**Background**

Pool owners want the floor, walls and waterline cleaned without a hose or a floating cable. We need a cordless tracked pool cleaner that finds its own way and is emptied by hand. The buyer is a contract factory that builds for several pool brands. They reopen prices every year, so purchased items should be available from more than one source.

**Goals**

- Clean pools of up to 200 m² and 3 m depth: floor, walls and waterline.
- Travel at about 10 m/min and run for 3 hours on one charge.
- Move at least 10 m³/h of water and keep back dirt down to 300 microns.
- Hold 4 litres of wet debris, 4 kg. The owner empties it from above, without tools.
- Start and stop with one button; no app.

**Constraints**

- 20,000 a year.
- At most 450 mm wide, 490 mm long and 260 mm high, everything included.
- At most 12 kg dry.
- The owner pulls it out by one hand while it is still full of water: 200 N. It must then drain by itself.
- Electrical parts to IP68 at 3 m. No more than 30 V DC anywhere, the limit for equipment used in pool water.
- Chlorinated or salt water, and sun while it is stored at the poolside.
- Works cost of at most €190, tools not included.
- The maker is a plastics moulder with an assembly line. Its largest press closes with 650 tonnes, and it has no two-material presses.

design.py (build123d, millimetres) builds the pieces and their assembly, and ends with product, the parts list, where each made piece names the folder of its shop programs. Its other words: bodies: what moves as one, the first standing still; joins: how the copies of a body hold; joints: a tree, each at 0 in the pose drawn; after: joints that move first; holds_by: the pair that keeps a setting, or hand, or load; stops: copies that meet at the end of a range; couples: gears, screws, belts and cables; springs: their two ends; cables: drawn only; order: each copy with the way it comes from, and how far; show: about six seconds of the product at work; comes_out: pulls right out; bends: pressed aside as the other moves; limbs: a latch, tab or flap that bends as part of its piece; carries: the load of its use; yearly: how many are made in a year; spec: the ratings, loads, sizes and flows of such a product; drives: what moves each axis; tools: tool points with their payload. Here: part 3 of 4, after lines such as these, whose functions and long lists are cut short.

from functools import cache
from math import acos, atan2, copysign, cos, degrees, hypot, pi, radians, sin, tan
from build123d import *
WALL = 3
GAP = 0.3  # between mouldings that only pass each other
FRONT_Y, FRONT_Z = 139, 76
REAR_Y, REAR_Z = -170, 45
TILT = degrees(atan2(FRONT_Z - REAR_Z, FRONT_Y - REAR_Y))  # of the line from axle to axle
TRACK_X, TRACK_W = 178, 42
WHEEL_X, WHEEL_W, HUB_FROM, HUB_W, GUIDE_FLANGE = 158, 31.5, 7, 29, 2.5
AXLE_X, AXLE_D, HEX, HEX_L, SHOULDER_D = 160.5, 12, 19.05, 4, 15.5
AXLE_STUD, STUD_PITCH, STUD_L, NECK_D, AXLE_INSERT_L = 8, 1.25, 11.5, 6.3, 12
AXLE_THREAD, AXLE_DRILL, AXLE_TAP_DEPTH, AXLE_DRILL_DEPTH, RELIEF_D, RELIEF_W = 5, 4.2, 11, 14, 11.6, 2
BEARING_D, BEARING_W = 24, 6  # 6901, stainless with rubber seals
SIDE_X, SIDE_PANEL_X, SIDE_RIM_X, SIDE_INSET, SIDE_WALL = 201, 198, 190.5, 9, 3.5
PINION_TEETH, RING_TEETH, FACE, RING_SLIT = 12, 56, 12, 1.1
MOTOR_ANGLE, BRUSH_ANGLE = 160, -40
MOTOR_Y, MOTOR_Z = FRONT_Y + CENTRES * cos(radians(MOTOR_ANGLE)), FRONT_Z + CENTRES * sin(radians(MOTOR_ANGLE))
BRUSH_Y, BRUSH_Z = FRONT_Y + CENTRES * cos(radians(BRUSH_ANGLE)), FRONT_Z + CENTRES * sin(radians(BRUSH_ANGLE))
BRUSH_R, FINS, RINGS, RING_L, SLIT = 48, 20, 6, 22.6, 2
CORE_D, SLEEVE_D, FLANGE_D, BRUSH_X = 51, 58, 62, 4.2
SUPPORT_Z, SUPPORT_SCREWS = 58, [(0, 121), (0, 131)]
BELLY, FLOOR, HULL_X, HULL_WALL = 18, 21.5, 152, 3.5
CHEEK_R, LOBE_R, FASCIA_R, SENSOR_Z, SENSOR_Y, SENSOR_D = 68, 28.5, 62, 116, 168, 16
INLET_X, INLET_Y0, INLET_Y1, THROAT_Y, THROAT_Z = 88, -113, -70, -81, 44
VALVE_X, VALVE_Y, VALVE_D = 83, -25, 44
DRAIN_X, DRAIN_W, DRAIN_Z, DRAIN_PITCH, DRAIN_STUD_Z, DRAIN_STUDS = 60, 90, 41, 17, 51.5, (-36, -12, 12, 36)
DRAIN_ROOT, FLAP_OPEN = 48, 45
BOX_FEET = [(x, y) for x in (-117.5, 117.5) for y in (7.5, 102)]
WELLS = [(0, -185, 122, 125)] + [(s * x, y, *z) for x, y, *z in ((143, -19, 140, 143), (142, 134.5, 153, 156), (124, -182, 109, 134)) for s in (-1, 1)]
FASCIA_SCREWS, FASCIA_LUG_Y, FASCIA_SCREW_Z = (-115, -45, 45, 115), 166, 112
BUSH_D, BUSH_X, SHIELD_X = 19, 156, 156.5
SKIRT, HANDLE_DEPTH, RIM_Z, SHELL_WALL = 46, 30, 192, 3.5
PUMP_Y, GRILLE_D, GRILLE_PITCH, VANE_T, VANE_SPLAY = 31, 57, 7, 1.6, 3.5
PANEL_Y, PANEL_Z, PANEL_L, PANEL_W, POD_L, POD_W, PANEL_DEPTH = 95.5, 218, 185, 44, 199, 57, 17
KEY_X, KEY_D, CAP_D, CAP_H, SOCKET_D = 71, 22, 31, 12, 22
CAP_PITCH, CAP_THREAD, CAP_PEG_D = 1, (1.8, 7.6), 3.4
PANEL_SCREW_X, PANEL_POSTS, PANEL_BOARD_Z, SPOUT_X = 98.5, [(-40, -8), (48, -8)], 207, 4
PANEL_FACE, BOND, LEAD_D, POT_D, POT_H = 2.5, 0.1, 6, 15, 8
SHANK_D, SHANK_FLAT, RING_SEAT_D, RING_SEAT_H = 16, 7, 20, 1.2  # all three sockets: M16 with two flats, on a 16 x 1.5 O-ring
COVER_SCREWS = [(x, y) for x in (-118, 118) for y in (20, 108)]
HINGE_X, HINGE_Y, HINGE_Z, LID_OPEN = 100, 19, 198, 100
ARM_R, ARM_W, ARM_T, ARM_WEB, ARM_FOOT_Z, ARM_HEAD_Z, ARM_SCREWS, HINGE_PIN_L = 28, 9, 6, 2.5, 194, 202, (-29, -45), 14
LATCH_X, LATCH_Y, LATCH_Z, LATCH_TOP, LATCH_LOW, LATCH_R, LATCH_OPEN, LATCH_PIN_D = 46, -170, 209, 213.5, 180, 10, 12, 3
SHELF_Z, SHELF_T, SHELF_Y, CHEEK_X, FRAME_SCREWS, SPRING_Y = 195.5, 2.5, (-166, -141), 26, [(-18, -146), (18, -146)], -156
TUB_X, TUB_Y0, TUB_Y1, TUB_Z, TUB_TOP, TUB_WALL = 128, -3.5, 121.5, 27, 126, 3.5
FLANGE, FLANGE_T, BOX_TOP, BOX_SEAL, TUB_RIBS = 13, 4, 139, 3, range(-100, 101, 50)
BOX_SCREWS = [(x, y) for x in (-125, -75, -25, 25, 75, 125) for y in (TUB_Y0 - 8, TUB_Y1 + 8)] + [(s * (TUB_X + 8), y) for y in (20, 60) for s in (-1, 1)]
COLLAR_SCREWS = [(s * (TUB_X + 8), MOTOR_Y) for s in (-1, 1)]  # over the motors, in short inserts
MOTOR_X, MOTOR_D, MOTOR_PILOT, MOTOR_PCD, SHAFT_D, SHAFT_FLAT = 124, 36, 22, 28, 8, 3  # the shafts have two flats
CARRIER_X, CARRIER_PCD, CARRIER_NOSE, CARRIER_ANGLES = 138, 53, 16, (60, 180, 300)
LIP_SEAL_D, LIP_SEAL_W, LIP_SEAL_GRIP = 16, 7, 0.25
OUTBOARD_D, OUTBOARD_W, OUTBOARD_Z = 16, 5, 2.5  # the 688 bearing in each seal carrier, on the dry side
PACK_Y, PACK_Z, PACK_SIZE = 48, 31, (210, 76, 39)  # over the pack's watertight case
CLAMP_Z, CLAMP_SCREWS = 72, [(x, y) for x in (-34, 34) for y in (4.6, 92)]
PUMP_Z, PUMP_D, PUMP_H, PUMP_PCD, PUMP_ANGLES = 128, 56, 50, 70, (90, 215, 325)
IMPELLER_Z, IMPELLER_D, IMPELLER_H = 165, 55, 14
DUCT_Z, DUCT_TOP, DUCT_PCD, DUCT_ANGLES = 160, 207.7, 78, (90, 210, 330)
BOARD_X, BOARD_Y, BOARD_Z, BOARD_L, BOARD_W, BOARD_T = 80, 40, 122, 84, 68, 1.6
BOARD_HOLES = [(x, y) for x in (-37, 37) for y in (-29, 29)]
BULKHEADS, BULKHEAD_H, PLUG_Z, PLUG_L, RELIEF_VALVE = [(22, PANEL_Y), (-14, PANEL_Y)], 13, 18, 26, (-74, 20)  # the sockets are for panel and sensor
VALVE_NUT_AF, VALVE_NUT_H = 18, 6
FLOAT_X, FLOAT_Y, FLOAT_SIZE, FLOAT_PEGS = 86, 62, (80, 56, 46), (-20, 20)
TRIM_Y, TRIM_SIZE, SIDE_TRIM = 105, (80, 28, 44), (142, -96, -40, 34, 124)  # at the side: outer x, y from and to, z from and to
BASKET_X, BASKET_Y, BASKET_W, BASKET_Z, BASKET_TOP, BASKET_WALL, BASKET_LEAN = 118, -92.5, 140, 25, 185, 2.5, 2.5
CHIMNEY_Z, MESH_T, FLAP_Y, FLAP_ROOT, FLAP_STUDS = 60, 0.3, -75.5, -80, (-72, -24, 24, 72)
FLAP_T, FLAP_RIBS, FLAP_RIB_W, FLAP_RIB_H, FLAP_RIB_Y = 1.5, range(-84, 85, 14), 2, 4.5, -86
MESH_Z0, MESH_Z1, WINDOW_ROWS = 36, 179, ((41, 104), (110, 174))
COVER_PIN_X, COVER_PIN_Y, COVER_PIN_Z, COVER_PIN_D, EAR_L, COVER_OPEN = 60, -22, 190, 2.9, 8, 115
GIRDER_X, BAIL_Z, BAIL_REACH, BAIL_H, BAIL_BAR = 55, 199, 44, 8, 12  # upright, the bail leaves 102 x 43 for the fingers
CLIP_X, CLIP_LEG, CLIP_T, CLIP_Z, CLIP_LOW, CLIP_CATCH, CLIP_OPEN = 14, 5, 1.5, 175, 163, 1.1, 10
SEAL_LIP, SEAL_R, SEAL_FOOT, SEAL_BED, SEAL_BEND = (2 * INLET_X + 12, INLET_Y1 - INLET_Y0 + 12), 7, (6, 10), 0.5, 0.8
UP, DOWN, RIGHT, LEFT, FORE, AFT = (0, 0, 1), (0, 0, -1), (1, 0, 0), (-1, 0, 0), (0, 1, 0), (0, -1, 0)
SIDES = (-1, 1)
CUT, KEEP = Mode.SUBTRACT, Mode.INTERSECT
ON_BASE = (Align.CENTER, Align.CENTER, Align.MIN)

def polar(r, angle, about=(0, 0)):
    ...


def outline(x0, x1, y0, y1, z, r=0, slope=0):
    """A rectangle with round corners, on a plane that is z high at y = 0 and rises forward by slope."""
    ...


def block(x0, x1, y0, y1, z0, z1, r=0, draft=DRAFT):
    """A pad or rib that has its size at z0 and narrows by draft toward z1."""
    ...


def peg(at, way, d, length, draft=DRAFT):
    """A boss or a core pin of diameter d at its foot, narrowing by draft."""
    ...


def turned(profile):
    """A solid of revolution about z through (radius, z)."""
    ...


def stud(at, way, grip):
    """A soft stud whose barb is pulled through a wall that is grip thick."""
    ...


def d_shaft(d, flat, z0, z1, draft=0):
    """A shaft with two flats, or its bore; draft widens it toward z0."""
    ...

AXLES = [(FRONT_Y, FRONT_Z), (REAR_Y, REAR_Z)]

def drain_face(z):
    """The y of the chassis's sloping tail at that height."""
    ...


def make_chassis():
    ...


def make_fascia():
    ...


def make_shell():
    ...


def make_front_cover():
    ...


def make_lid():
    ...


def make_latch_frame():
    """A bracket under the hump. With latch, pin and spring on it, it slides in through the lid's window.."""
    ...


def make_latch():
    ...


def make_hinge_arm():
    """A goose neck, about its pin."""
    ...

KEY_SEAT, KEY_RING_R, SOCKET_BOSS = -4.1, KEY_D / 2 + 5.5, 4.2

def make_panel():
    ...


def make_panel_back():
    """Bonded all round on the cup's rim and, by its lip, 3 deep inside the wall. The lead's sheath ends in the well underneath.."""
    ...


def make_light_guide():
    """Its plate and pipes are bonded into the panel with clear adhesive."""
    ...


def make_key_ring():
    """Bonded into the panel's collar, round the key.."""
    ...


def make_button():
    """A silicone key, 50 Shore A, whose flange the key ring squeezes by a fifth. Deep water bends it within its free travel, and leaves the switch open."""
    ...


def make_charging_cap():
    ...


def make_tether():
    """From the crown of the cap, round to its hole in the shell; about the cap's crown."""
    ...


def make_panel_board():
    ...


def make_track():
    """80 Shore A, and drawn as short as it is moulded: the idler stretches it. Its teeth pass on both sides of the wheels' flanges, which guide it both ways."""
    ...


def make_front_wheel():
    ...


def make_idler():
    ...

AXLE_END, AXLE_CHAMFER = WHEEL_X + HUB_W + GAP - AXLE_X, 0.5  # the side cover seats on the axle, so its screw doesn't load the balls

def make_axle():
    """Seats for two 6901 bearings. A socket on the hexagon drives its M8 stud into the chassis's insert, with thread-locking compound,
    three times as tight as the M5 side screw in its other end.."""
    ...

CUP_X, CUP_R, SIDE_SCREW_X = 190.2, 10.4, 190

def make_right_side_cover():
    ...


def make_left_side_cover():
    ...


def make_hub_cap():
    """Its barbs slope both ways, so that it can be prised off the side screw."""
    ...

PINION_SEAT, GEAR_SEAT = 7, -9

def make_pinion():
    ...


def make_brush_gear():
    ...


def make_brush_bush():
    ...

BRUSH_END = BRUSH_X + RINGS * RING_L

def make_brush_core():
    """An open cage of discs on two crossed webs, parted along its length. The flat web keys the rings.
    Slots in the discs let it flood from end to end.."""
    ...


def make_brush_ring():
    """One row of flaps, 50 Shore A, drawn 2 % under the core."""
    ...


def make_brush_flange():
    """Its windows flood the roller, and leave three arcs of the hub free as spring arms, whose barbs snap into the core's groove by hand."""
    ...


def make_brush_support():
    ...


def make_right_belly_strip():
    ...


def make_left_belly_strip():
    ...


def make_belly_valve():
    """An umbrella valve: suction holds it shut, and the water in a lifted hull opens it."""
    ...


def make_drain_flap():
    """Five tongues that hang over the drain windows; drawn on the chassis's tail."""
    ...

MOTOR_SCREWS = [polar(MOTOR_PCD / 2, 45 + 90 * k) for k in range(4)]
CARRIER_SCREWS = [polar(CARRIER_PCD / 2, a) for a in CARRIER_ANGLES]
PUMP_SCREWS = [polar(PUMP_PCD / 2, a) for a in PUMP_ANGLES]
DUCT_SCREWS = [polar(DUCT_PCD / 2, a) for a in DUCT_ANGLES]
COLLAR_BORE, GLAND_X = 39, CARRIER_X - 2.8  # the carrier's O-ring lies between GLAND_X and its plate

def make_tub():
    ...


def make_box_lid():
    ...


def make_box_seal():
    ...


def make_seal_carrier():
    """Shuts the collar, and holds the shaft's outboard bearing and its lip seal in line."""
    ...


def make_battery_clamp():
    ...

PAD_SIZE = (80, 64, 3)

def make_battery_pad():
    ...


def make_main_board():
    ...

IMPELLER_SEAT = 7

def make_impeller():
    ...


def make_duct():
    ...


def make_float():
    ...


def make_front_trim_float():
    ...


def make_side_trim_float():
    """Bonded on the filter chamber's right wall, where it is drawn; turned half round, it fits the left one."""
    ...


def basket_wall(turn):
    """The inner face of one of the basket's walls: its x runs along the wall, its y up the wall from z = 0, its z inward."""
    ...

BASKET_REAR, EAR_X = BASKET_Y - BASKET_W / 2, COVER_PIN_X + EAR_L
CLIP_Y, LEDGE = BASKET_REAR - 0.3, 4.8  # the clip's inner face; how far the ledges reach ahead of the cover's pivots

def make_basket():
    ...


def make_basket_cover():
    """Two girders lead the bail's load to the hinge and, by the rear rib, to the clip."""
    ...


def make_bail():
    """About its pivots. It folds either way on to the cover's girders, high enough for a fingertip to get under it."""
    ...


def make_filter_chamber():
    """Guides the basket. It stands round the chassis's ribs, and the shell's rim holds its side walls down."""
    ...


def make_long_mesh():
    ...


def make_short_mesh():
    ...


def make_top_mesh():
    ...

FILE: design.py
@cache
def make_inlet_flap():
    """50 Shore A. The stream lifts it, and it falls shut to keep the dirt in.
    It bends at its plain root; its ribs bridge the opening, and carry the water and dirt in a lifted basket."""
    top = CHIMNEY_Z + FLAP_T
    with BuildPart() as part:
        add(block(-INLET_X - 1, INLET_X + 1, INLET_Y0 - 2, FLAP_Y + 4.5, CHIMNEY_Z, top, 3, 0))
        add([block(x - FLAP_RIB_W / 2, x + FLAP_RIB_W / 2, INLET_Y0 - 1, FLAP_RIB_Y, top, top + FLAP_RIB_H, 0.6) for x in FLAP_RIBS])
        add([stud((x, FLAP_Y, CHIMNEY_Z), DOWN, BASKET_WALL) for x in FLAP_STUDS])
    return part.part


@cache
def make_basket_seal():
    """A soft lip, 50 Shore A, that the basket's own weight bends with about 1 N. It leans inward, so the pump's suction presses it on."""
    (x, y), (inner, outer), tip = (size / 2 for size in SEAL_LIP), SEAL_FOOT, BASKET_Z + SEAL_BEND - FLOOR + SEAL_BED
    with BuildPart() as part:
        with BuildSketch(Plane((x, 0, 0), RIGHT, AFT)):
            Polygon((inner, 0), (outer, 0), (outer, 1.5), (0.4, tip), (0, tip - 0.7), (inner, 2), align=None)
        sweep(path=outline(-x, x, -y, y, 0, SEAL_R))
    return part.part


SPRING_D, SPRING_WIRE, SPRING_FREE, SPRING_FITTED = 7, 0.6, 20, LATCH_Z - SHELF_Z


def make_latch_spring():
    with BuildPart() as part:
        Cylinder(SPRING_D / 2, SPRING_FITTED, align=ON_BASE)
        Cylinder(SPRING_D / 2 - SPRING_WIRE, SPRING_FITTED, align=ON_BASE, mode=CUT)
    return part.part


# ---------------------------------------------------------------- bought pieces


def screw(d, length, head, high, point=0.6):
    """A pan or button head screw with its recess; it bears at z = 0."""
    tip = 0.1 * d if point > 1 else d / 2 - point
    with BuildPart() as part:
        add(turned([(0, -length), (tip, -length), (d / 2, point - length), (d / 2, 0), (head / 2, 0), (head / 2, high / 2), (head / 3, high), (0, high)]))
        with BuildSketch(Plane.XY.offset(high)):
            if d == AXLE_THREAD:
                RegularPolygon(1.5, 6, major_radius=False)
            else:
                Rectangle(d, 0.22 * d)
                Rectangle(0.22 * d, d)
        extrude(amount=-0.6 * high, mode=CUT)
    return part.part


def tapping(d, length):
    return screw(d, length, 1.9 * d, 0.83 * d, 0.8 * d)


def tube(bore, d, z0, z1):
    return turned([(bore / 2, z0), (d / 2, z0), (d / 2, z1), (bore / 2, z1)])


def o_ring(bore, cord):
    return Solid.make_torus((bore + cord) / 2, cord / 2)


def nut(d, across, high):
    with BuildPart() as part:
        with BuildSketch():
            RegularPolygon(across / 2, 6, major_radius=False)
            Circle(d / 2, mode=CUT)
        extrude(amount=high)
    return part.part


def make_lip_seal():
    r, lip = LIP_SEAL_D / 2, SHAFT_D / 2
    return turned([(lip + 1, 0), (r, 0), (r, LIP_SEAL_W), (r - 1.2, LIP_SEAL_W), (r - 1.2, 2), (lip + 1.5, 2), (lip + 1.2, 5.6), (lip, 5),
                   (lip + 0.5, 3), (lip, 1)])


def shank(length):
    """A socket's M16 thread, down from its flange: round under the O-ring, then with two flats."""
    return d_shaft(SHANK_D, SHANK_FLAT, -length, 0) + peg((0, 0, 0), DOWN, SHANK_D, RING_SEAT_H - 0.2, 0)


def make_bulkhead():
    """A potted M12 socket for rear mounting; its pigtail and board plug stay inside the box."""
    with BuildPart() as part:
        add([shank(BULKHEAD_H), turned([(0, 0), (11.5, 0), (11.5, 3), (7.5, 3), (7, 9), (0, 9)])])
        add(peg((0, 0, -BULKHEAD_H), UP, 12, 8, 0), mode=CUT)
    return part.part


def make_lead_plug():
    """An angled M12 plug with its knurled coupling screw, moulded on the lead; about the socket's mouth."""
    with BuildPart() as part:
        add([turned([(0, -8), (6, -8), (6, 1), (7.5, 1), (7.5, 10), (6.7, 10), (6.7, PLUG_Z + 6.5, 3), (0, PLUG_Z + 6.5)]),
             peg((0, 0, PLUG_Z), FORE, 12, PLUG_L, 3)])
    return part.part


def make_relief_valve():
    with BuildPart() as part:
        add([nut(5, 17, 4), turned([(0, -10), (6, -10), (6, 4), (8, 4), (8, 10, 1.5), (0, 10)])])
    return part.part


def make_resin():
    return peg((0, 0, 0), DOWN, POT_D - 0.05, POT_H, -1) - peg((0, 0, 0), DOWN, LEAD_D, POT_H, 0)


GEARHEAD_L, MOTOR_L, SHAFT_END = 34, 38, WHEEL_X + PINION_SEAT - MOTOR_X


def make_gearmotor():
    """36 mm planetary gearhead and brushless motor: pilot 22, four M3 on a 28 circle."""
    r = MOTOR_D / 2
    with BuildPart() as part:
        add(turned([(0, -GEARHEAD_L - MOTOR_L), (r - 1.5, -GEARHEAD_L - MOTOR_L), (r - 0.3, 1 - GEARHEAD_L - MOTOR_L), (r - 0.3, -GEARHEAD_L),
                    (r, -GEARHEAD_L), (r, -0.6), (r - 0.6, 0),
                    (MOTOR_PILOT / 2, 0), (MOTOR_PILOT / 2, 2), (SHAFT_D / 2 + 0.03, 2), (SHAFT_D / 2 + 0.03, -16), (0, -16)]))
        add([peg((x, y, 0), DOWN, 3, 7, 0) for x, y in MOTOR_SCREWS], mode=CUT)
    return part.part


def output_shaft(start, end, flat):
    """The 8 mm stainless shaft that a motor is ordered with: hard-chromed and ground for the lip seal, with two flats, and M4 in its end."""
    with BuildPart() as part:
        add([peg((0, 0, start), UP, SHAFT_D, end - flat - start, 0), d_shaft(SHAFT_D, SHAFT_FLAT, end - flat, end)])
        add(peg((0, 0, end), DOWN, 4, 11, 0), mode=CUT)
    return part.part


def make_pump_motor():
    r = PUMP_D / 2
    with BuildPart() as part:
        with BuildSketch():
            for angle in PUMP_ANGLES:
                with Locations(Location(polar(PUMP_PCD / 2 - 6, angle), angle)):
                    SlotOverall(21, 9)
            with Locations(*PUMP_SCREWS):
                Circle(2, mode=CUT)
        extrude(amount=-1.5)
        add(turned([(0, -PUMP_H), (r, -PUMP_H, 4), (r, 0), (8, 0), (8, 7), (0, 7)]))
        add(peg((0, 0, 7), DOWN, SHAFT_D + 0.06, 40, 0), mode=CUT)
    return part.part


def make_battery():
    """Twenty-one 18650 cells of 46 g, nested in rows of eleven and ten, with their protection board in a welded case with 2 mm walls."""
    length, width, high = PACK_SIZE
    with BuildPart() as part:
        with BuildSketch(Plane.XZ):
            with Locations((0, high / 2)):
                RectangleRounded(length, high, 9)
        extrude(amount=width / 2, both=True)
        add(peg((70, 0, high), DOWN, 12, 0.5, 0), mode=CUT)  # the vent, over its membrane
    return part.part


def make_socket():
    """A two-pole charging socket: M22 for the cap, and a spigot that holds the cap's O-ring."""
    with BuildPart() as part:
        add([shank(13.5), turned([(0, 0), (13, 0), (13, 1.2), (SOCKET_D / 2, 1.2), (SOCKET_D / 2, 7), (10.2, 7), (10.2, 8), (8, 8), (8, 9.1), (0, 9.1)])])
        add(peg((0, 0, -3), UP, 12, 13, 0), mode=CUT)
    return part.part

def make_transducer():
    return turned([(0, -14), (SENSOR_D / 2 - 1, -14), (SENSOR_D / 2, -13), (SENSOR_D / 2, -0.6), (SENSOR_D / 2 - 0.5, 0), (0, 0)])


def make_desiccant():
    return block(-14, 14, -25, 25, 0, 9, 4, 12)


# ---------------------------------------------------------------- places


def outward(side, x, y, z, angle=0):
    """The place of a round piece whose z points out of that side, turned by angle from forward toward up."""
    return Location(Plane((side * x, y, z), FORE, (side, 0, 0))) * Rot(0, 0, side * angle)


def facing(at, way=UP):
    return Location(Plane(at, z_dir=way))


TURNED_OVER = Pos(0, FRONT_Y, FRONT_Z) * Rot(TILT, 180, 0) * Rot(-TILT, 0, 0) * Pos(0, -FRONT_Y, -FRONT_Z)  # the left track, about the line from axle to axle
mesh_phase = lambda angle: angle + (TILT - angle) * RING_TEETH / PINION_TEETH
PANEL = Pos(0, PANEL_Y, PANEL_Z)
MAIN_BOARD = Location((BOARD_X, BOARD_Y, BOARD_Z), (180, 0, 0))  # it hangs parts down
PLUGS = {"battery": (20, 27), "pump": (-15, 27), "left": (-19, -27), "right": (1, -27), "sensor": (21, -27), "panel": (-36, 0)}  # on the main board
PANEL_PADS, CHARGE_PADS = (SPOUT_X, -3), [(-50, -2.5), (-50, 2.5)]  # on the panel board
SHAFT_TOP, BULKHEAD_TOP = IMPELLER_Z + IMPELLER_SEAT - PUMP_Z, BOX_TOP - TUB_WALL + BULKHEAD_H

if __name__ == "__main__":
    motors = [outward(s, MOTOR_X, MOTOR_Y, MOTOR_Z) for s in SIDES]
    carriers = [outward(s, CARRIER_X, MOTOR_Y, MOTOR_Z) for s in SIDES]
    pinions = [outward(s, WHEEL_X, MOTOR_Y, MOTOR_Z, mesh_phase(MOTOR_ANGLE)) for s in SIDES]
    brushes = [outward(s, 0, BRUSH_Y, BRUSH_Z, mesh_phase(BRUSH_ANGLE)) for s in SIDES]
    hubs = [outward(s, WHEEL_X, y, z) for y, z in AXLES for s in SIDES]  # front left, front right, rear left, rear right
    bearings = [hub * Pos(0, 0, z) for hub in hubs for z in (HUB_FROM, HUB_W - BEARING_W)]
    pump = Pos(0, PUMP_Y, PUMP_Z)
    bulkheads = [facing((x, y, BOX_TOP - TUB_WALL), DOWN) for x, y in BULKHEADS]
    panel_plug, sensor_plug = (Pos(x, y, BULKHEAD_TOP) for x, y in BULKHEADS)
    mesh_mid = (MESH_Z0 + MESH_Z1) / 2
    body_screw, cover_screw, small_screw, long_screw = tapping(3.9, 16), tapping(3.5, 13), tapping(2.9, 9.5), tapping(3.9, 25)
    pump_screw, box_screw, end_screw, motor_screw = tapping(3.5, 9.5), screw(4, 10, 8, 3.1), screw(4, 12, 8, 3.1), screw(3, 8, 5.6, 2.4, 0.4)
    side_screw, corner_screw, pivot_screw = screw(5, 12, 9.5, 2.75), tapping(3.9, 38), tapping(COVER_PIN_D, 13)
    gearmotor, drive_shaft, lip_seal = make_gearmotor(), output_shaft(-15.9, SHAFT_END, 11), make_lip_seal()
    bulkhead, lead_plug, socket_nut, socket_ring = make_bulkhead(), make_lead_plug(), nut(SHANK_D, 24, 8), o_ring(SHANK_D, 1.5)
    shaft_inner, shaft_outer = tube(SHAFT_D, 10.6, 0, OUTBOARD_W), tube(10.7, OUTBOARD_D, 0, OUTBOARD_W)
    inner_ring, outer_ring = tube(AXLE_D, 15.8, 0, BEARING_W), tube(15.9, BEARING_D, 0, BEARING_W)
    insert, short_insert, axle_insert = tube(4, 5, -8, 0), tube(4, 5, -FLANGE_T, 0), tube(AXLE_STUD, AXLE_STUD + 1, -AXLE_INSERT_L, 0)
    hinge_pin, carrier_ring = peg((0, 0, 0), UP, 4, HINGE_PIN_L, 0), o_ring(35.5, 2)
    long_mesh, short_mesh = make_long_mesh(), make_short_mesh()

    assembly = Compound(children=[
        Location() * make_chassis(),  # Chassis-1
        Location() * make_fascia(),  # Fascia-1
        Location() * make_shell(),  # Shell-1
        Location() * make_front_cover(),  # Front cover-1
        Location() * make_lid(),  # Lid-1
        Location() * make_latch_frame(),  # Latch frame-1
        Location() * make_latch(),  # Latch-1
        facing((-30, LATCH_Y, LATCH_Z), RIGHT) * peg((0, 0, 0), UP, LATCH_PIN_D, 60, 0),  # Latch pin-1
        Pos(0, SPRING_Y, SHELF_Z) * make_latch_spring(),  # Latch spring-1
        *[Pos(s * HINGE_X, HINGE_Y, HINGE_Z) * make_hinge_arm() for s in SIDES],  # Hinge arm
        *[facing((s * HINGE_X - HINGE_PIN_L / 2, HINGE_Y, HINGE_Z), RIGHT) * hinge_pin for s in SIDES],  # Hinge pin
        PANEL * make_panel(),  # Panel-1
        PANEL * make_panel_back(),  # Panel back-1
        PANEL * Pos(SPOUT_X, 0, -PANEL_DEPTH - 2) * make_resin(),  # Resin-1
        PANEL * make_light_guide(),  # Light guide-1
        PANEL * Pos(KEY_X, 0) * make_button(),  # Button-1
        PANEL * Pos(KEY_X, 0) * make_key_ring(),  # Key ring-1
        Pos(0, PANEL_Y, PANEL_BOARD_Z - BOARD_T) * make_panel_board(),  # Panel board-1
        PANEL * Pos(-KEY_X, 0) * make_socket(),  # Charging socket-1
        PANEL * Pos(-KEY_X, 0, -RING_SEAT_H / 2) * socket_ring,  # Socket O-ring-1
        PANEL * Pos(-KEY_X, 0, -SOCKET_BOSS - 8) * socket_nut,  # Socket nut-1
        PANEL * Pos(-KEY_X, 0, 8.8) * o_ring(16, 2),  # Cap seal-1
        PANEL * Pos(-KEY_X, 0, GAP) * make_charging_cap(),  # Charging cap-1
        PANEL * Pos(-KEY_X, 0, GAP + CAP_H) * make_tether(),  # Tether-1
        facing((0, SENSOR_Y - 2, SENSOR_Z), FORE) * make_transducer(),  # Transducer-1
        Pos(-TRACK_X, 0, 0) * TURNED_OVER * make_track(),  # Track-1
        Pos(TRACK_X, 0, 0) * make_track(),  # Track-2
        *[outward(s, WHEEL_X, FRONT_Y, FRONT_Z, TILT) * make_front_wheel() for s in SIDES],  # Front wheel
        *[outward(s, WHEEL_X, REAR_Y, REAR_Z, TILT + 180) * make_idler() for s in SIDES],  # Idler
        *[hub * Pos(0, 0, AXLE_X - WHEEL_X) * axle_insert for hub in hubs],  # Axle insert
        *[hub * Pos(0, 0, AXLE_X - WHEEL_X) * make_axle() for hub in hubs],  # Axle
        *[place * inner_ring for place in bearings],  # Bearing inner ring
        *[place * outer_ring for place in bearings],  # Bearing outer ring
        Location() * make_left_side_cover(),  # Left side cover-1
        Location() * make_right_side_cover(),  # Right side cover-1
        *[hub * Pos(0, 0, SIDE_PANEL_X - WHEEL_X) * make_hub_cap() for hub in hubs],  # Hub cap
        *[place * make_pinion() for place in pinions],  # Pinion
        *[place * Pos(0, 0, WHEEL_X) * make_brush_gear() for place in brushes],  # Brush gear
        *[outward(s, BUSH_X, BRUSH_Y, BRUSH_Z) * make_brush_bush() for s in SIDES],  # Brush bush
        *[place * make_brush_core() for place in brushes],  # Brush core
        *[place * Pos(0, 0, BRUSH_X + k * RING_L) * make_brush_ring() for place in brushes for k in range(RINGS)],  # Brush ring
        *[place * Pos(0, 0, BRUSH_END) * make_brush_flange() for place in brushes],  # Brush flange
        Location() * make_brush_support(),  # Brush support-1
        Location() * make_left_belly_strip(),  # Left belly strip-1
        Location() * make_right_belly_strip(),  # Right belly strip-1
        *[Pos(s * VALVE_X, VALVE_Y, BELLY) * make_belly_valve() for s in SIDES],  # Belly valve
        *[Pos(s * DRAIN_X, 0, 0) * make_drain_flap() for s in SIDES],  # Drain flap
        Location() * make_tub(),  # Tub-1
        Location() * make_box_lid(),  # Box lid-1
        Location() * make_box_seal(),  # Box seal-1
        *[Pos(x, y, TUB_TOP) * insert for x, y in BOX_SCREWS],  # Insert
        *[Pos(x, y, TUB_TOP) * short_insert for x, y in COLLAR_SCREWS],  # Short insert
        *[place * gearmotor for place in motors],  # Gearmotor
        *[place * Pos(0, 0, MOTOR_X - WHEEL_X) * drive_shaft for place in pinions],  # Gearmotor shaft
        *[place * make_seal_carrier() for place in carriers],  # Seal carrier
        *[place * Pos(0, 0, CARRIER_X + OUTBOARD_Z - WHEEL_X) * shaft_inner for place in pinions],  # Shaft bearing inner ring
        *[place * Pos(0, 0, OUTBOARD_Z) * shaft_outer for place in carriers],  # Shaft bearing outer ring
        *[place * Pos(0, 0, (GLAND_X - CARRIER_X) / 2) * carrier_ring for place in carriers],  # Carrier O-ring
        *[place * Pos(0, 0, CARRIER_NOSE - LIP_SEAL_W) * lip_seal for place in carriers],  # Lip seal
        Pos(0, PUMP_Y, BOX_TOP) * lip_seal,  # Lip seal-3
        pump * make_pump_motor(),  # Pump motor-1
        pump * output_shaft(-32.9, SHAFT_TOP, 13),  # Pump rotor-1
        Pos(0, PUMP_Y, IMPELLER_Z) * make_impeller(),  # Impeller-1
        Pos(0, PUMP_Y, DUCT_Z) * make_duct(),  # Duct-1
        Pos(0, PACK_Y, PACK_Z) * make_battery(),  # Battery-1
        Pos(0, PACK_Y, CLAMP_Z - PAD_SIZE[2]) * make_battery_pad(),  # Battery pad-1
        Pos(0, 0, CLAMP_Z) * make_battery_clamp(),  # Battery clamp-1
        Pos(-76, PACK_Y, PACK_Z + PACK_SIZE[2]) * make_desiccant(),  # Desiccant-1
        MAIN_BOARD * make_main_board(),  # Main board-1
        bulkheads[0] * bulkhead,  # Panel socket-1
        bulkheads[1] * bulkhead,  # Sensor socket-1
        *[place * Pos(0, 0, -RING_SEAT_H / 2) * socket_ring for place in bulkheads],  # Bulkhead O-ring
        *[Pos(x, y, BOX_TOP) * socket_nut for x, y in BULKHEADS],  # Bulkhead nut
        panel_plug * lead_plug,  # Panel plug-1
        sensor_plug * lead_plug,  # Sensor plug-1
        Pos(*RELIEF_VALVE, BOX_TOP) * make_relief_valve(),  # Relief valve-1
        Pos(*RELIEF_VALVE, BOX_TOP - 0.4) * o_ring(12, 1),  # Valve O-ring-1
        Pos(*RELIEF_VALVE, BOX_TOP - TUB_WALL - VALVE_NUT_H) * nut(12, VALVE_NUT_AF, VALVE_NUT_H),  # Valve nut-1
        *[Pos(s * FLOAT_X, FLOAT_Y, BOX_TOP) * make_float() for s in SIDES],  # Float
        *[Pos(s * FLOAT_X, TRIM_Y, BOX_TOP) * make_front_trim_float() for s in SIDES],  # Front trim float
        Pos(0, SIDE_TRIM[1] + SIDE_TRIM[2], 0) * Rot(0, 0, 180) * make_side_trim_float(),  # Side trim float-1
        Location() * make_side_trim_float(),  # Side trim float-2
        Location() * make_filter_chamber(),  # Filter chamber-1
        Location() * make_basket(),  # Basket-1
        Location() * make_basket_cover(),  # Basket cover-1
        *[outward(s, EAR_X, COVER_PIN_Y, COVER_PIN_Z) * pivot_screw for s in SIDES],  # Pivot screw
        Pos(0, BASKET_Y, BAIL_Z) * make_bail(),  # Bail-1
        *[outward(s, GIRDER_X + EAR_L, BASKET_Y, BAIL_Z) * pivot_screw for s in SIDES],  # Bail screw
        *[Location(basket_wall(turn)) * Pos(0, -mesh_mid * copysign(1, -basket_wall(turn).y_dir.Z)) * long_mesh for turn in (90, 270)],  # Long mesh
        *[Location(basket_wall(turn)) * Pos(0, -mesh_mid * copysign(1, -basket_wall(turn).y_dir.Z)) * short_mesh for turn in (0, 180)],  # Short mesh
        Pos(0, BASKET_Y, BASKET_TOP - MESH_T) * make_top_mesh(),  # Top mesh-1
        Location() * make_inlet_flap(),  # Inlet flap-1
        Pos(0, (INLET_Y0 + INLET_Y1) / 2, FLOOR - SEAL_BED) * make_basket_seal(),  # Basket seal-1
        *[facing((x, y, seat), DOWN) * body_screw for x, y, seat, _ in WELLS[:-2]],  # Shell screw
        *[facing((x, y, seat), DOWN) * corner_screw for x, y, seat, _ in WELLS[-2:]],  # Corner screw
        *[facing((x, y, TUB_Z - WALL), DOWN) * body_screw for x, y in BOX_FEET],  # Foot screw
        *[facing((x, FASCIA_LUG_Y - 3.05, FASCIA_SCREW_Z), AFT) * body_screw for x in FASCIA_SCREWS],  # Fascia screw
        *[Pos(x, y, CLAMP_Z + WALL) * body_screw for x, y in CLAMP_SCREWS],  # Clamp screw
        *[Pos(x, PUMP_Y + y, DUCT_Z + WALL) * body_screw for x, y in DUCT_SCREWS],  # Duct screw
        *[place * Pos(0, 0, WHEEL_X + GEAR_SEAT) * long_screw for place in brushes],  # Brush screw
        *[facing((x, y, RIM_Z - WALL), DOWN) * cover_screw for x, y in COVER_SCREWS],  # Cover screw
        *[facing((s * HINGE_X, y, ARM_FOOT_Z), DOWN) * cover_screw for s in SIDES for y in ARM_SCREWS],  # Arm screw
        *[facing((x, y, SHELF_Z - SHELF_T), DOWN) * cover_screw for x, y in FRAME_SCREWS],  # Frame screw
        *[facing((x, y, SUPPORT_Z - WALL), DOWN) * cover_screw for x, y in SUPPORT_SCREWS],  # Support screw
        *[pump * facing((x, y, -1.5), DOWN) * pump_screw for x, y in PUMP_SCREWS],  # Pump screw
        *[place * Pos(x, y, WALL) * small_screw for place in carriers for x, y in CARRIER_SCREWS],  # Carrier screw
        *[MAIN_BOARD * Pos(x, y, BOARD_T) * small_screw for x, y in BOARD_HOLES],  # Board screw
        *[facing((x, PANEL_Y + y, PANEL_BOARD_Z - BOARD_T), DOWN) * small_screw for x, y in PANEL_POSTS],  # Panel board screw
        *[PANEL * facing((s * PANEL_SCREW_X, 0, -PANEL_DEPTH), DOWN) * small_screw for s in SIDES],  # Panel screw
        *[Pos(x, y, TUB_TOP + TUB_WALL) * box_screw for x, y in BOX_SCREWS + COLLAR_SCREWS],  # Box screw
        *[place * Pos(x, y, TUB_WALL) * motor_screw for place in motors for x, y in MOTOR_SCREWS],  # Motor screw
        *[place * Pos(0, 0, PINION_SEAT + 2.5) * end_screw for place in pinions],  # End screw
        Pos(0, PUMP_Y, IMPELLER_Z + IMPELLER_SEAT + 2.5) * end_screw,  # End screw-3
        *[hub * Pos(0, 0, SIDE_SCREW_X - WHEEL_X) * side_screw for hub in hubs],  # Side screw
    ])


# ---------------------------------------------------------------- the product


def made(name, material, finish, **more):
    return {name: {"folder": name.lower().replace(" ", "_"), "material": material, "finish": finish, **more}}


def fastener(size, *names):
    return {name: {"bought": size, "material": "stainless steel 316", "finish": "stainless steel"} for name in names}


def thread(male, d, pitch, start, end):
    return {"male": male, "d": d, "pitch": pitch, "from": list(start), "to": list(end)}


def lead_end(name, poles):
    """A lead's plug, and its socket in the box's lid."""
    unit, mouth = {"material": "PBT-GF30", "finish": BLACK}, -BULKHEAD_H
    return {f"{name} plug": {"bought": f"IP68 angled M12 plug, keyed, {poles} poles, moulded on its lead", **unit, "grams": 20,
                             "threads": [thread(True, 12, 1, (0, 0, -6), (0, 0, 0))]},
            f"{name} socket": {"bought": f"IP68 rear-mounted M12 socket, keyed, {poles} poles, with pigtail", **unit, "grams": 18,
                               "threads": [thread(True, SHANK_D, 1, (0, 0, 0), (0, 0, mouth)), thread(False, 12, 1, (0, 0, mouth), (0, 0, mouth + 8))]}}


def copies(name, *numbers):
    """copies("Pin", 3) gives Pin-1 to Pin-3; copies("Pin", 3, 5) gives Pin-3 to Pin-5."""
    first, last = numbers if len(numbers) > 1 else (1, *numbers)
    return [f"{name}-{k}" for k in range(first, last + 1)]


def put(names, way=None, travel=30, **more):
    return {"put": [names] if isinstance(names, str) else names, **({"from": list(way), "travel": travel} if way else {}), **more}


def each_side(steps):
    """The same steps or entries for the left (copy 1) and the right (copy 2)."""
    return [step for k, side in ((1, -1), (2, 1)) for step in steps(k, (side, 0, 0), "left" if side < 0 else "right")]


def plug(name):
    """Where a cable ends in its socket under the main board."""
    x, y = PLUGS[name]
    return ["frame", [BOARD_X + x, BOARD_Y - y, BOARD_Z - BOARD_T - 0.5], list(UP)]


def under(name, drop=10):
    x, y = PLUGS[name]
    return ["frame", [BOARD_X + x, BOARD_Y - y, BOARD_Z - BOARD_T - drop], list(UP)]


def cable(d, finish, *through):
    return {"d": d, "finish": finish, "through": [point if point[0] == "frame" else ["frame", list(point[0]), list(point[1])] for point in through]}


BLACK, GLOSS, GREY, PALE, WHITE = "#1b1b1c plastic", "#060607 plastic", "#46494e plastic", "#66686b plastic", "#ecebe4 plastic"
GEARMOTOR = "brushless geared motor 36 mm 24 V 14 W 51:1 108 rpm with driver and Hall output"
PUMP_MOTOR = "brushless pump motor 56 mm 24 V 40 W 0.15 N m 2600 rpm with driver"
SHAFT_TAP = lambda end: [thread(False, 4, 0.7, (0, 0, end), (0, 0, end - 11))]
AXLE_THREADS = [thread(True, AXLE_STUD, STUD_PITCH, (0, 0, -STUD_L), (0, 0, -RELIEF_W)),
                thread(False, AXLE_THREAD, 0.8, (0, 0, AXLE_END), (0, 0, AXLE_END - AXLE_TAP_DEPTH))]
MOTOR_END, PIGTAIL_Z = MOTOR_X - GEARHEAD_L - MOTOR_L, BOX_TOP - TUB_WALL - 9
GEAR_RATIO = PINION_TEETH / RING_TEETH
INSERTS = copies("Insert", len(BOX_SCREWS)) + copies("Short insert", len(COLLAR_SCREWS))


def wheel_steps(name, k, hub, way):
    """A wheel with its two bearings, built aside and slid on to its axle."""
    inward, inner, outer = [-v for v in way], 2 * hub - 1, 2 * hub
    rings = lambda n: [f"Bearing inner ring-{n}", f"Bearing outer ring-{n}"]
    return [{"group": f"{name} {k}", "steps": [put(f"{name}-{k}"), put(rings(inner), inward, 20), put(rings(outer), way, 20)]}, put(f"@{name} {k}", way, 50)]


product = {
    "name": "Cordless tracked pool cleaner",
    "yearly": 20000,
    "pieces": {
        **made("Chassis", "ASA", BLACK), **made("Fascia", "ASA", GLOSS), **made("Shell", "ASA", GREY),
        **made("Front cover", "PC-ABS", GLOSS), **made("Lid", "PC-ABS", GLOSS), **made("Latch frame", "ASA", GREY), **made("Latch", "ASA", "#55575a plastic"),
        **made("Latch spring", "stainless steel 304", "stainless steel"), **made("Hinge arm", "acetal (POM)", BLACK),
        **made("Panel", "PC", "#222325 plastic"), **made("Panel back", "PC", BLACK), **made("Key ring", "PC", BLACK),
        **made("Light guide", "PC", "#f2f2f2 plastic"), **made("Button", "silicone", "#8a8c8f plastic"),
        **made("Panel board", "FR4", "green"), **made("Main board", "FR4", "blue"),
        **made("Charging cap", "ASA", "#55575a plastic", threads=[thread(False, SOCKET_D, CAP_PITCH, *[(0, 0, z) for z in CAP_THREAD])]),
        **made("Tether", "TPE", "#55575a plastic"), **made("Track", "rubber EPDM", "black rubber"), **made("Front wheel", "acetal (POM)", BLACK),
        **made("Idler", "acetal (POM)", BLACK),
        **made("Axle", "stainless steel 316", "stainless steel", threads=AXLE_THREADS), **made("Left side cover", "ASA", BLACK),
        **made("Right side cover", "ASA", BLACK), **made("Hub cap", "ASA", PALE),
        **made("Pinion", "acetal (POM)", WHITE), **made("Brush gear", "acetal (POM)", WHITE), **made("Brush bush", "HDPE", BLACK),
        **made("Brush core", "ABS", GREY), **made("Brush flange", "acetal (POM)", GREY),
        **made("Brush ring", "rubber EPDM", "#1f2021 plastic"), **made("Brush support", "acetal (POM)", BLACK),
        **made("Left belly strip", "TPE", GREY), **made("Right belly strip", "TPE", GREY), **made("Belly valve", "silicone", GREY),
        **made("Drain flap", "silicone", PALE),
        **made("Tub", "PC-ABS", BLACK), **made("Box lid", "PC-ABS", BLACK),
        **made("Box seal", "silicone", "#c8502a plastic"),
        **made("Seal carrier", "acetal (POM)", WHITE), **made("Impeller", "PA6-GF30", BLACK), **made("Duct", "ABS", BLACK),
        **made("Battery clamp", "ABS", BLACK), **made("Battery pad", "foam", "black foam"),
        **made("Float", "foam", WHITE), **made("Front trim float", "foam", WHITE), **made("Side trim float", "foam", WHITE), **made("Filter chamber", "ASA", BLACK), **made("Basket", "PP", WHITE), **made("Basket cover", "PP", WHITE),
        **made("Bail", "PP", GREY), **made("Inlet flap", "silicone", BLACK), **made("Basket seal", "rubber EPDM", "black rubber"),
        **made("Long mesh", "PP", "#c9cdd1 plastic"), **made("Short mesh", "PP", "#c9cdd1 plastic"), **made("Top mesh", "PP", "#c9cdd1 plastic"),
        "Gearmotor": {"bought": GEARMOTOR, "finish": "zinc steel", "grams": 380,
                      "threads": [thread(False, 3, 0.5, (x, y, 0), (x, y, -7)) for x, y in MOTOR_SCREWS]},
        "Gearmotor shaft": {"bought": GEARMOTOR, "material": "stainless steel 316", "finish": "stainless steel", "grams": 20, "threads": SHAFT_TAP(SHAFT_END)},
        "Pump motor": {"bought": PUMP_MOTOR, "finish": "#dcdcdc paint", "grams": 560},
        "Pump rotor": {"bought": PUMP_MOTOR, "material": "stainless steel 316", "finish": "stainless steel", "grams": 28, "threads": SHAFT_TAP(SHAFT_TOP)},
        "Battery": {"bought": "lithium-ion battery pack 7S3P 18650 25.2 V 6 Ah with protection board and thermistor, in a watertight vented PC case", "finish": "#2f6fd0 plastic",
                    "grams": 1170},
        "Transducer": {"bought": "potted underwater ultrasonic range sensor 16 mm 5 V 0.05 W", "finish": GLOSS, "grams": 10},
        "Charging socket": {"bought": "IP68 two-pole charging socket 30 V 3 A", "finish": BLACK, "material": "PBT-GF30", "grams": 10,
                            "threads": [thread(True, SHANK_D, 1, (0, 0, 0), (0, 0, -13.5)), thread(True, SOCKET_D, CAP_PITCH, (0, 0, 1.2), (0, 0, 7))]},
        "Lip seal": {"bought": "double-lip shaft seal 8x16x7 FKM with stainless spring", "material": "rubber FKM", "finish": "#5a3a28 plastic", "grams": 2},
        "Desiccant": {"bought": "self-adhesive silica gel bag 10 g", "finish": WHITE, "grams": 10},
        **lead_end("Panel", 12), **lead_end("Sensor", 4),
        "Relief valve": {"bought": "IP68 pressure relief valve M12 for battery housings, opens at 0.3 bar", "material": "PBT-GF30", "finish": BLACK, "grams": 5,
                         "threads": [thread(True, 12, 1.5, (0, 0, 0), (0, 0, -10))]},
        "Resin": {"bought": "two-part polyurethane potting resin", "finish": BLACK, "grams": 2},
        "Insert": {"bought": "INSERT M4x8"}, "Short insert": {"bought": "INSERT M4x4"},
        "Cap seal": {"bought": "ORING 16x2", "material": "rubber EPDM"}, "Carrier O-ring": {"bought": "ORING 35.5x2", "material": "rubber EPDM"},
        **{name: {"bought": "ORING 16x1.5", "material": "rubber EPDM"} for name in ("Socket O-ring", "Bulkhead O-ring")},
        "Valve O-ring": {"bought": "ORING 12x1", "material": "rubber EPDM"},
        **fastener("BEARING 6901", "Bearing inner ring", "Bearing outer ring"),
        **{f"Shaft bearing {ring} ring": {"bought": "BEARING 688"} for ring in ("inner", "outer")},
        **fastener("ISO4035 M12x1.5", "Valve nut"), **fastener("ISO4035 M16x1", "Socket nut", "Bulkhead nut"),
        **fastener("ISO2338 4x14", "Hinge pin"), **fastener("ISO2338 3x60", "Latch pin"), **fastener("TAPPING 2.9x13", "Pivot screw", "Bail screw"),
        **fastener("TAPPING 3.9x16", "Shell screw", "Foot screw", "Fascia screw", "Clamp screw", "Duct screw"), **fastener("TAPPING 3.9x25", "Brush screw"),
        **fastener("TAPPING 3.9x38", "Corner screw"),
        **fastener("TAPPING 3.5x13", "Cover screw", "Arm screw", "Frame screw", "Support screw"), **fastener("TAPPING 3.5x9.5", "Pump screw"),
        **fastener("TAPPING 2.9x9.5", "Carrier screw", "Board screw", "Panel board screw", "Panel screw"),
        **fastener("ISO7045 M4x10", "Box screw"), **fastener("ISO7045 M4x12 with nylon patch", "End screw"),
        **fastener("ISO7045 M3x8 with nylon patch", "Motor screw"),
        **fastener("ISO7380 M5x12 with nylon patch", "Side screw"), **fastener("INSERT M8x12", "Axle insert"),
    },
    "bodies": {
        "frame": ["Chassis-1"],
        **dict(each_side(lambda k, way, side: [
            (f"{side} pinion", [f"Gearmotor shaft-{k}", f"Shaft bearing inner ring-{k}", f"Pinion-{k}", f"End screw-{k}"]),
            (f"{side} wheel", [f"Front wheel-{k}", *copies("Bearing outer ring", 2 * k - 1, 2 * k)]),
            (f"{side} idler", [f"Idler-{k}", *copies("Bearing outer ring", 2 * k + 3, 2 * k + 4)]),
            (f"{side} brush", [f"Brush core-{k}", f"Brush gear-{k}", f"Brush flange-{k}", f"Brush screw-{k}",
                               *copies("Brush ring", RINGS * (k - 1) + 1, RINGS * k)])])),
        "impeller": ["Pump rotor-1", "Impeller-1", "End screw-3"],
        "lid": ["Lid-1", "Latch frame-1", "Latch pin-1", "Latch spring-1", *copies("Hinge arm", 2), *copies("Hinge pin", 2), *copies("Arm screw", 4),
                *copies("Frame screw", 2)],
        "latch": ["Latch-1"],
        "basket": ["Basket-1", "Inlet flap-1", *copies("Long mesh", 2), *copies("Short mesh", 2), *copies("Pivot screw", 2)],
        "basket cover": ["Basket cover-1", "Top mesh-1", *copies("Bail screw", 2)],
        "bail": ["Bail-1"],
        "cap": ["Charging cap-1"],
    },
    "joins": [
        *[[name, "Tub-1", "press"] for name in INSERTS],  # melted in
        *[[name, "Chassis-1", "press"] for name in copies("Axle insert", 4)],
        *[[f"Bearing outer ring-{n}", f"{'Front wheel' if n < 5 else 'Idler'}-{(n - 1) // 2 % 2 + 1}", "press"] for n in range(1, 9)],
        *[[f"Brush ring-{n}", f"Brush core-{(n - 1) // RINGS + 1}", "press"] for n in range(1, 2 * RINGS + 1)],
        *each_side(lambda k, way, side: [
            [f"Shaft bearing outer ring-{k}", f"Seal carrier-{k}", "press"], [f"Shaft bearing inner ring-{k}", f"Gearmotor shaft-{k}", "press"],
            [f"Lip seal-{k}", f"Seal carrier-{k}", "press"], [f"Brush bush-{k}", "Chassis-1", "press"], [f"Brush flange-{k}", f"Brush core-{k}", "snap"],
            [f"Hub cap-{k}", f"{side.title()} side cover-1", "snap"], [f"Hub cap-{k + 2}", f"{side.title()} side cover-1", "snap"],
            [f"{side.title()} belly strip-1", "Chassis-1", "snap"], [f"Belly valve-{k}", "Chassis-1", "snap"], [f"Drain flap-{k}", "Chassis-1", "snap"],
            [f"Float-{k}", "Box lid-1", "press"], [f"Front trim float-{k}", "Box lid-1", "press"], [f"Side trim float-{k}", "Filter chamber-1", "glue"], [f"Hinge pin-{k}", f"Hinge arm-{k}", "press"],
            [f"Long mesh-{k}", "Basket-1", "weld"], [f"Short mesh-{k}", "Basket-1", "weld"]]),
        ["Lip seal-3", "Box lid-1", "press"], ["Transducer-1", "Fascia-1", "glue"], ["Latch pin-1", "Latch frame-1", "press"],
        ["Top mesh-1", "Basket cover-1", "weld"], ["Inlet flap-1", "Basket-1", "snap"], ["Tether-1", "Shell-1", "snap"],
        *[[name, "Panel-1", "glue"] for name in ("Light guide-1", "Key ring-1", "Socket nut-1", "Panel back-1")], ["Resin-1", "Panel back-1", "glue"],
        ["Basket seal-1", "Chassis-1", "glue"], ["Battery pad-1", "Battery clamp-1", "glue"], ["Desiccant-1", "Battery-1", "glue"],
        ["Valve nut-1", "Box lid-1", "glue"],
    ],
    "joints": [
        *each_side(lambda k, way, side: [
            {"name": f"{side} {name}", "type": "hinge", "on": "frame", "moves": f"{side} {name}", "at": [way[0] * WHEEL_X, y, z], "axis": list(LEFT)}
            for name, y, z in (("pinion", MOTOR_Y, MOTOR_Z), ("wheel", FRONT_Y, FRONT_Z), ("idler", REAR_Y, REAR_Z), ("brush", BRUSH_Y, BRUSH_Z))]),
        {"name": "impeller", "type": "hinge", "on": "frame", "moves": "impeller", "at": [0, PUMP_Y, IMPELLER_Z], "axis": list(UP)},
        {"name": "lid", "type": "hinge", "on": "frame", "moves": "lid", "at": [0, HINGE_Y, HINGE_Z], "axis": list(LEFT), "range": [0, LID_OPEN],
         "after": {"latch": LATCH_OPEN}, "holds_by": "hand"},
        {"name": "latch", "type": "hinge", "on": "lid", "moves": "latch", "at": [0, LATCH_Y, LATCH_Z], "axis": list(LEFT), "range": [0, LATCH_OPEN]},
        {"name": "basket", "type": "slide", "on": "frame", "moves": "basket", "at": [0, BASKET_Y, BASKET_Z], "axis": list(UP), "range": [0, 180],
         "comes_out": True, "holds_by": "hand", "after": {"lid": LID_OPEN}},
        {"name": "basket cover", "type": "hinge", "on": "basket", "moves": "basket cover", "at": [0, COVER_PIN_Y, COVER_PIN_Z], "axis": list(LEFT),
         "range": [0, COVER_OPEN], "after": {"lid": LID_OPEN, "basket": 180, "clip": CLIP_OPEN}, "holds_by": "hand"},
        {"name": "bail", "type": "hinge", "on": "basket cover", "moves": "bail", "at": [0, BASKET_Y, BAIL_Z], "axis": list(LEFT), "range": [0, 180],
         "after": {"lid": LID_OPEN}, "holds_by": "hand"},
        {"name": "cap", "type": "screw", "on": "frame", "moves": "cap", "at": [-KEY_X, PANEL_Y, PANEL_Z], "axis": list(UP), "pitch": CAP_PITCH,
         "range": [0, 1800],
         "comes_out": True, "holds_by": ["Cap seal-1", "Charging cap-1"]},
    ],
    "bends": [["Tether-1", "Charging cap-1"]],

    "limbs": [
        {"name": "clip", "of": "Basket cover-1", "box": [[-CLIP_X - 1, CLIP_Y - 4, CLIP_LOW - 1], [CLIP_X + 1, BASKET_REAR, BASKET_TOP - 0.5]],
         "at": [0, CLIP_Y - CLIP_T - 0.15, BASKET_TOP - 0.5], "axis": list(LEFT), "range": [0, CLIP_OPEN], "after": {"lid": LID_OPEN, "basket": 180}},
        {"name": "inlet flap", "of": "Inlet flap-1",
         "box": [[-INLET_X - 2, INLET_Y0 - 3, CHIMNEY_Z - 1], [INLET_X + 2, FLAP_ROOT, CHIMNEY_Z + FLAP_T + FLAP_RIB_H + 1]],
         "at": [0, FLAP_ROOT, CHIMNEY_Z + FLAP_T / 2], "axis": list(LEFT), "range": [0, FLAP_OPEN]},
        *each_side(lambda k, way, side: [
            {"name": f"{side} drain flap", "of": f"Drain flap-{k}", "box": [[-DRAIN_W / 2 - 1, -205, DRAIN_Z - 10], [DRAIN_W / 2 + 1, -185, DRAIN_ROOT]],
             "at": [0, drain_face(DRAIN_ROOT) - 0.75, DRAIN_ROOT], "axis": list(LEFT), "range": [0, FLAP_OPEN]}]),
    ],
    "stops": [
        {"joint": "lid", "at": 0, "between": ["Lid-1", "Shell-1"]}, {"joint": "lid", "at": LID_OPEN, "between": ["Hinge arm-1", "Front cover-1"]},
        {"joint": "latch", "at": 0, "between": ["Latch-1", "Lid-1"]}, {"joint": "latch", "at": LATCH_OPEN, "between": ["Latch-1", "Latch frame-1"]},
        {"joint": "basket", "at": 0, "between": ["Basket-1", "Chassis-1"]},
        {"joint": "basket cover", "at": 0, "between": ["Basket cover-1", "Basket-1"]},
        {"joint": "basket cover", "at": COVER_OPEN, "between": ["Basket cover-1", "Basket-1"]},
        *[{"joint": "bail", "at": at, "between": ["Bail-1", "Basket cover-1"]} for at in (0, 180)],
    ],
    "couples": each_side(lambda k, way, side: [
        {"follows": f"{side} wheel", "drive": f"{side} pinion", "ratio": GEAR_RATIO, "between": [f"Front wheel-{k}", f"Pinion-{k}"]},
        {"follows": f"{side} brush", "drive": f"{side} wheel", "ratio": 1 / GEAR_RATIO, "between": [f"Brush gear-{k}", f"Front wheel-{k}"]},
        {"follows": f"{side} idler", "drive": f"{side} wheel", "between": [f"Idler-{k}", f"Front wheel-{k}"], "belt": f"Track-{k}"}]),
    "tools": [{"on": "Basket-1", "at": [0, BASKET_Y, (BASKET_Z + BASKET_TOP) / 2], "payload_kg": 4}],
    "springs": [{"copy": "Latch spring-1", "from": ["lid", [0, SPRING_Y, SHELF_Z]], "to": ["latch", [0, SPRING_Y, LATCH_Z]]}],
    "drives": [
        *each_side(lambda k, way, side: [{"joint": f"{side} pinion", "by": [f"Gearmotor-{k}", f"Gearmotor shaft-{k}"], "rated": 0.8, "peak": 2, "speed": 648}]),
        {"joint": "impeller", "by": ["Pump motor-1", "Pump rotor-1"], "rated": 0.15, "peak": 0.3, "speed": 15600},
    ],
    # Water: slot, inlet flap, basket, mesh, the chamber's comb, duct, grille. The hull floods; about a fifth of the pump's flow comes in by its seams and vents.
    # Supply: the battery gives 25.2 V (29.4 V full) through a 7.5 A fuse to the main board, which makes
    #   VM   25.2 V, 7 A peak, behind a MOSFET that the controller opens to stop all motors (button, dry running, charging)
    #   VS   25.2 V, 0.05 A, behind a latch that button or charger sets and the controller holds; off, the pack gives a few microamperes
    #   5 V  0.1 A from VS, for the ultrasonic sensor, and 3.3 V, 0.05 A, for controller, gyroscope and lamps.
    # Left and right gearmotor: own driver, 0.6 A rated, 1.5 A peak; VM, ground, speed, direction and Hall pulses in one five-core harness each.
    # Pump motor: own driver, 1.5 A at work, 2 A rated, 3 A peak; VM, return over the shunt and speed in a three-core harness.
    # Ultrasonic sensor: 5 V, ground, trigger and echo, by its lead to the left socket in the box's lid.
    # Panel: six lamps, 3.3 V, the button, and two cores each for ground and the 29.4 V 2 A charge, by its lead to the right socket; two wires go on
    # to the charging socket. Loops let the top be lifted 150 mm, and the box lid 100 mm, before anything is unplugged.
    "cables": [
        cable(4, "red rubber", ((PACK_SIZE[0] / 2, PACK_Y, 56), RIGHT), ((118, 60, 56), FORE), ((118, 74, 70), UP), ((118, 60, 84), AFT), ((104, 46, 85), LEFT),
              ((83, 46, 86), LEFT), ((68, 30, 87), AFT), ((84, 13, 88), RIGHT), under("battery", 16), plug("battery")),
        cable(4, "yellow rubber", ((*polar(PUMP_D / 2, -25, (0, PUMP_Y)), 92), (*polar(1, -25), 0)), under("pump", 6), plug("pump")),
        cable(4, "blue rubber", ((-MOTOR_END, MOTOR_Y, 96), RIGHT), ((-37, 82, 96), AFT), ((-37, 50, 96), AFT), ((-52, 35, 93), LEFT),
              ((-67, 50, 90), FORE), ((-52, 65, 86), RIGHT),
              ((43, 66, 86), RIGHT), under("left", 14), plug("left")),
        cable(4, "green rubber", ((MOTOR_END, MOTOR_Y + 6, 84), LEFT), ((5, 104, 84), LEFT), ((-10, 89, 84), AFT), ((5, 74, 84), RIGHT),
              ((60, 73, 84), RIGHT), under("right", 12), plug("right")),
        cable(LEAD_D, "black rubber", ((SPOUT_X, PANEL_Y, PANEL_BOARD_Z - BOARD_T), DOWN), ((SPOUT_X, PANEL_Y, 191), DOWN), ((SPOUT_X, 114, 172), FORE),
              ((SPOUT_X, 131, 172), FORE), ((SPOUT_X, 150, 153), DOWN), ((24, 150, 128), RIGHT), ((100, 148, 124), RIGHT), ((120, 145, 145), UP),
              ((100, 142, 166), LEFT), ((42, 141, BULKHEAD_TOP + PLUG_Z), LEFT), ((BULKHEADS[0][0], PANEL_Y + PLUG_L, BULKHEAD_TOP + PLUG_Z), AFT)),
        cable(4, "black rubber", ((0, SENSOR_Y - 16, SENSOR_Z), AFT), ((-14, 139, SENSOR_Z), LEFT), ((-60, 142, SENSOR_Z), LEFT), ((-80, 142, 141), UP),
              ((-60, 140, BULKHEAD_TOP + PLUG_Z), RIGHT), ((-30, 138, BULKHEAD_TOP + PLUG_Z), RIGHT),
              ((BULKHEADS[1][0], PANEL_Y + PLUG_L, BULKHEAD_TOP + PLUG_Z), AFT)),
        cable(5, "grey rubber", ((*BULKHEADS[0], PIGTAIL_Z), DOWN), ((33, 68, 94), (0.37, -0.93, 0)), under("panel", 3), plug("panel")),
        cable(3, "grey rubber", ((*BULKHEADS[1], PIGTAIL_Z), DOWN), ((14, 80, 104), (0.8, -0.6, 0)), ((45, 58, 104), (0.9, -0.4, 0)), ((78, 56, 98), RIGHT),
              under("sensor", 4), plug("sensor")),
        *[cable(1.2, colour, ((7.6 - KEY_X, PANEL_Y + y, PANEL_BOARD_Z - 2.2), RIGHT), ((x, PANEL_Y + y, PANEL_BOARD_Z - BOARD_T - 0.6), RIGHT))
          for (x, y), colour in zip(CHARGE_PADS, ("red rubber", "black rubber"))],
    ],
    "order": [
        put("Chassis-1"),
        *each_side(lambda k, way, side: [
            put([f"Axle insert-{k}", f"Axle insert-{k + 2}", f"Brush bush-{k}"], way), put([f"Axle-{k}", f"Axle-{k + 2}"], way)]),
        put(copies("Belly valve", 2), DOWN, 15), put(copies("Drain flap", 2), AFT, 15), put("Basket seal-1", UP, 130),
        {"group": "fascia", "steps": [put("Fascia-1"), put("Transducer-1", AFT)]}, put("@fascia", FORE, 60), put(copies("Fascia screw", 4), AFT, 25),
        {"group": "box lid", "steps": [
            put("Box lid-1"), put(copies("Bulkhead O-ring", 2), DOWN, 10), put(["Panel socket-1", "Sensor socket-1"], DOWN), put(copies("Bulkhead nut", 2), UP),
            put("Valve nut-1", DOWN), put(["Pump motor-1", "Pump rotor-1"], DOWN, 60), put(copies("Pump screw", 3), DOWN, 50),
            put("Lip seal-3", UP, 45), put("Main board-1", DOWN, 45), put(copies("Board screw", 4), DOWN)]},
        {"group": "clamp", "steps": [put("Battery clamp-1"), put("Battery pad-1", DOWN, 10)]},
        *[{"group": f"carrier {k}", "steps": [put(f"Seal carrier-{k}"), put([f"Shaft bearing inner ring-{k}", f"Shaft bearing outer ring-{k}"], way, 20)]}
          for k, way in ((1, RIGHT), (2, LEFT))],
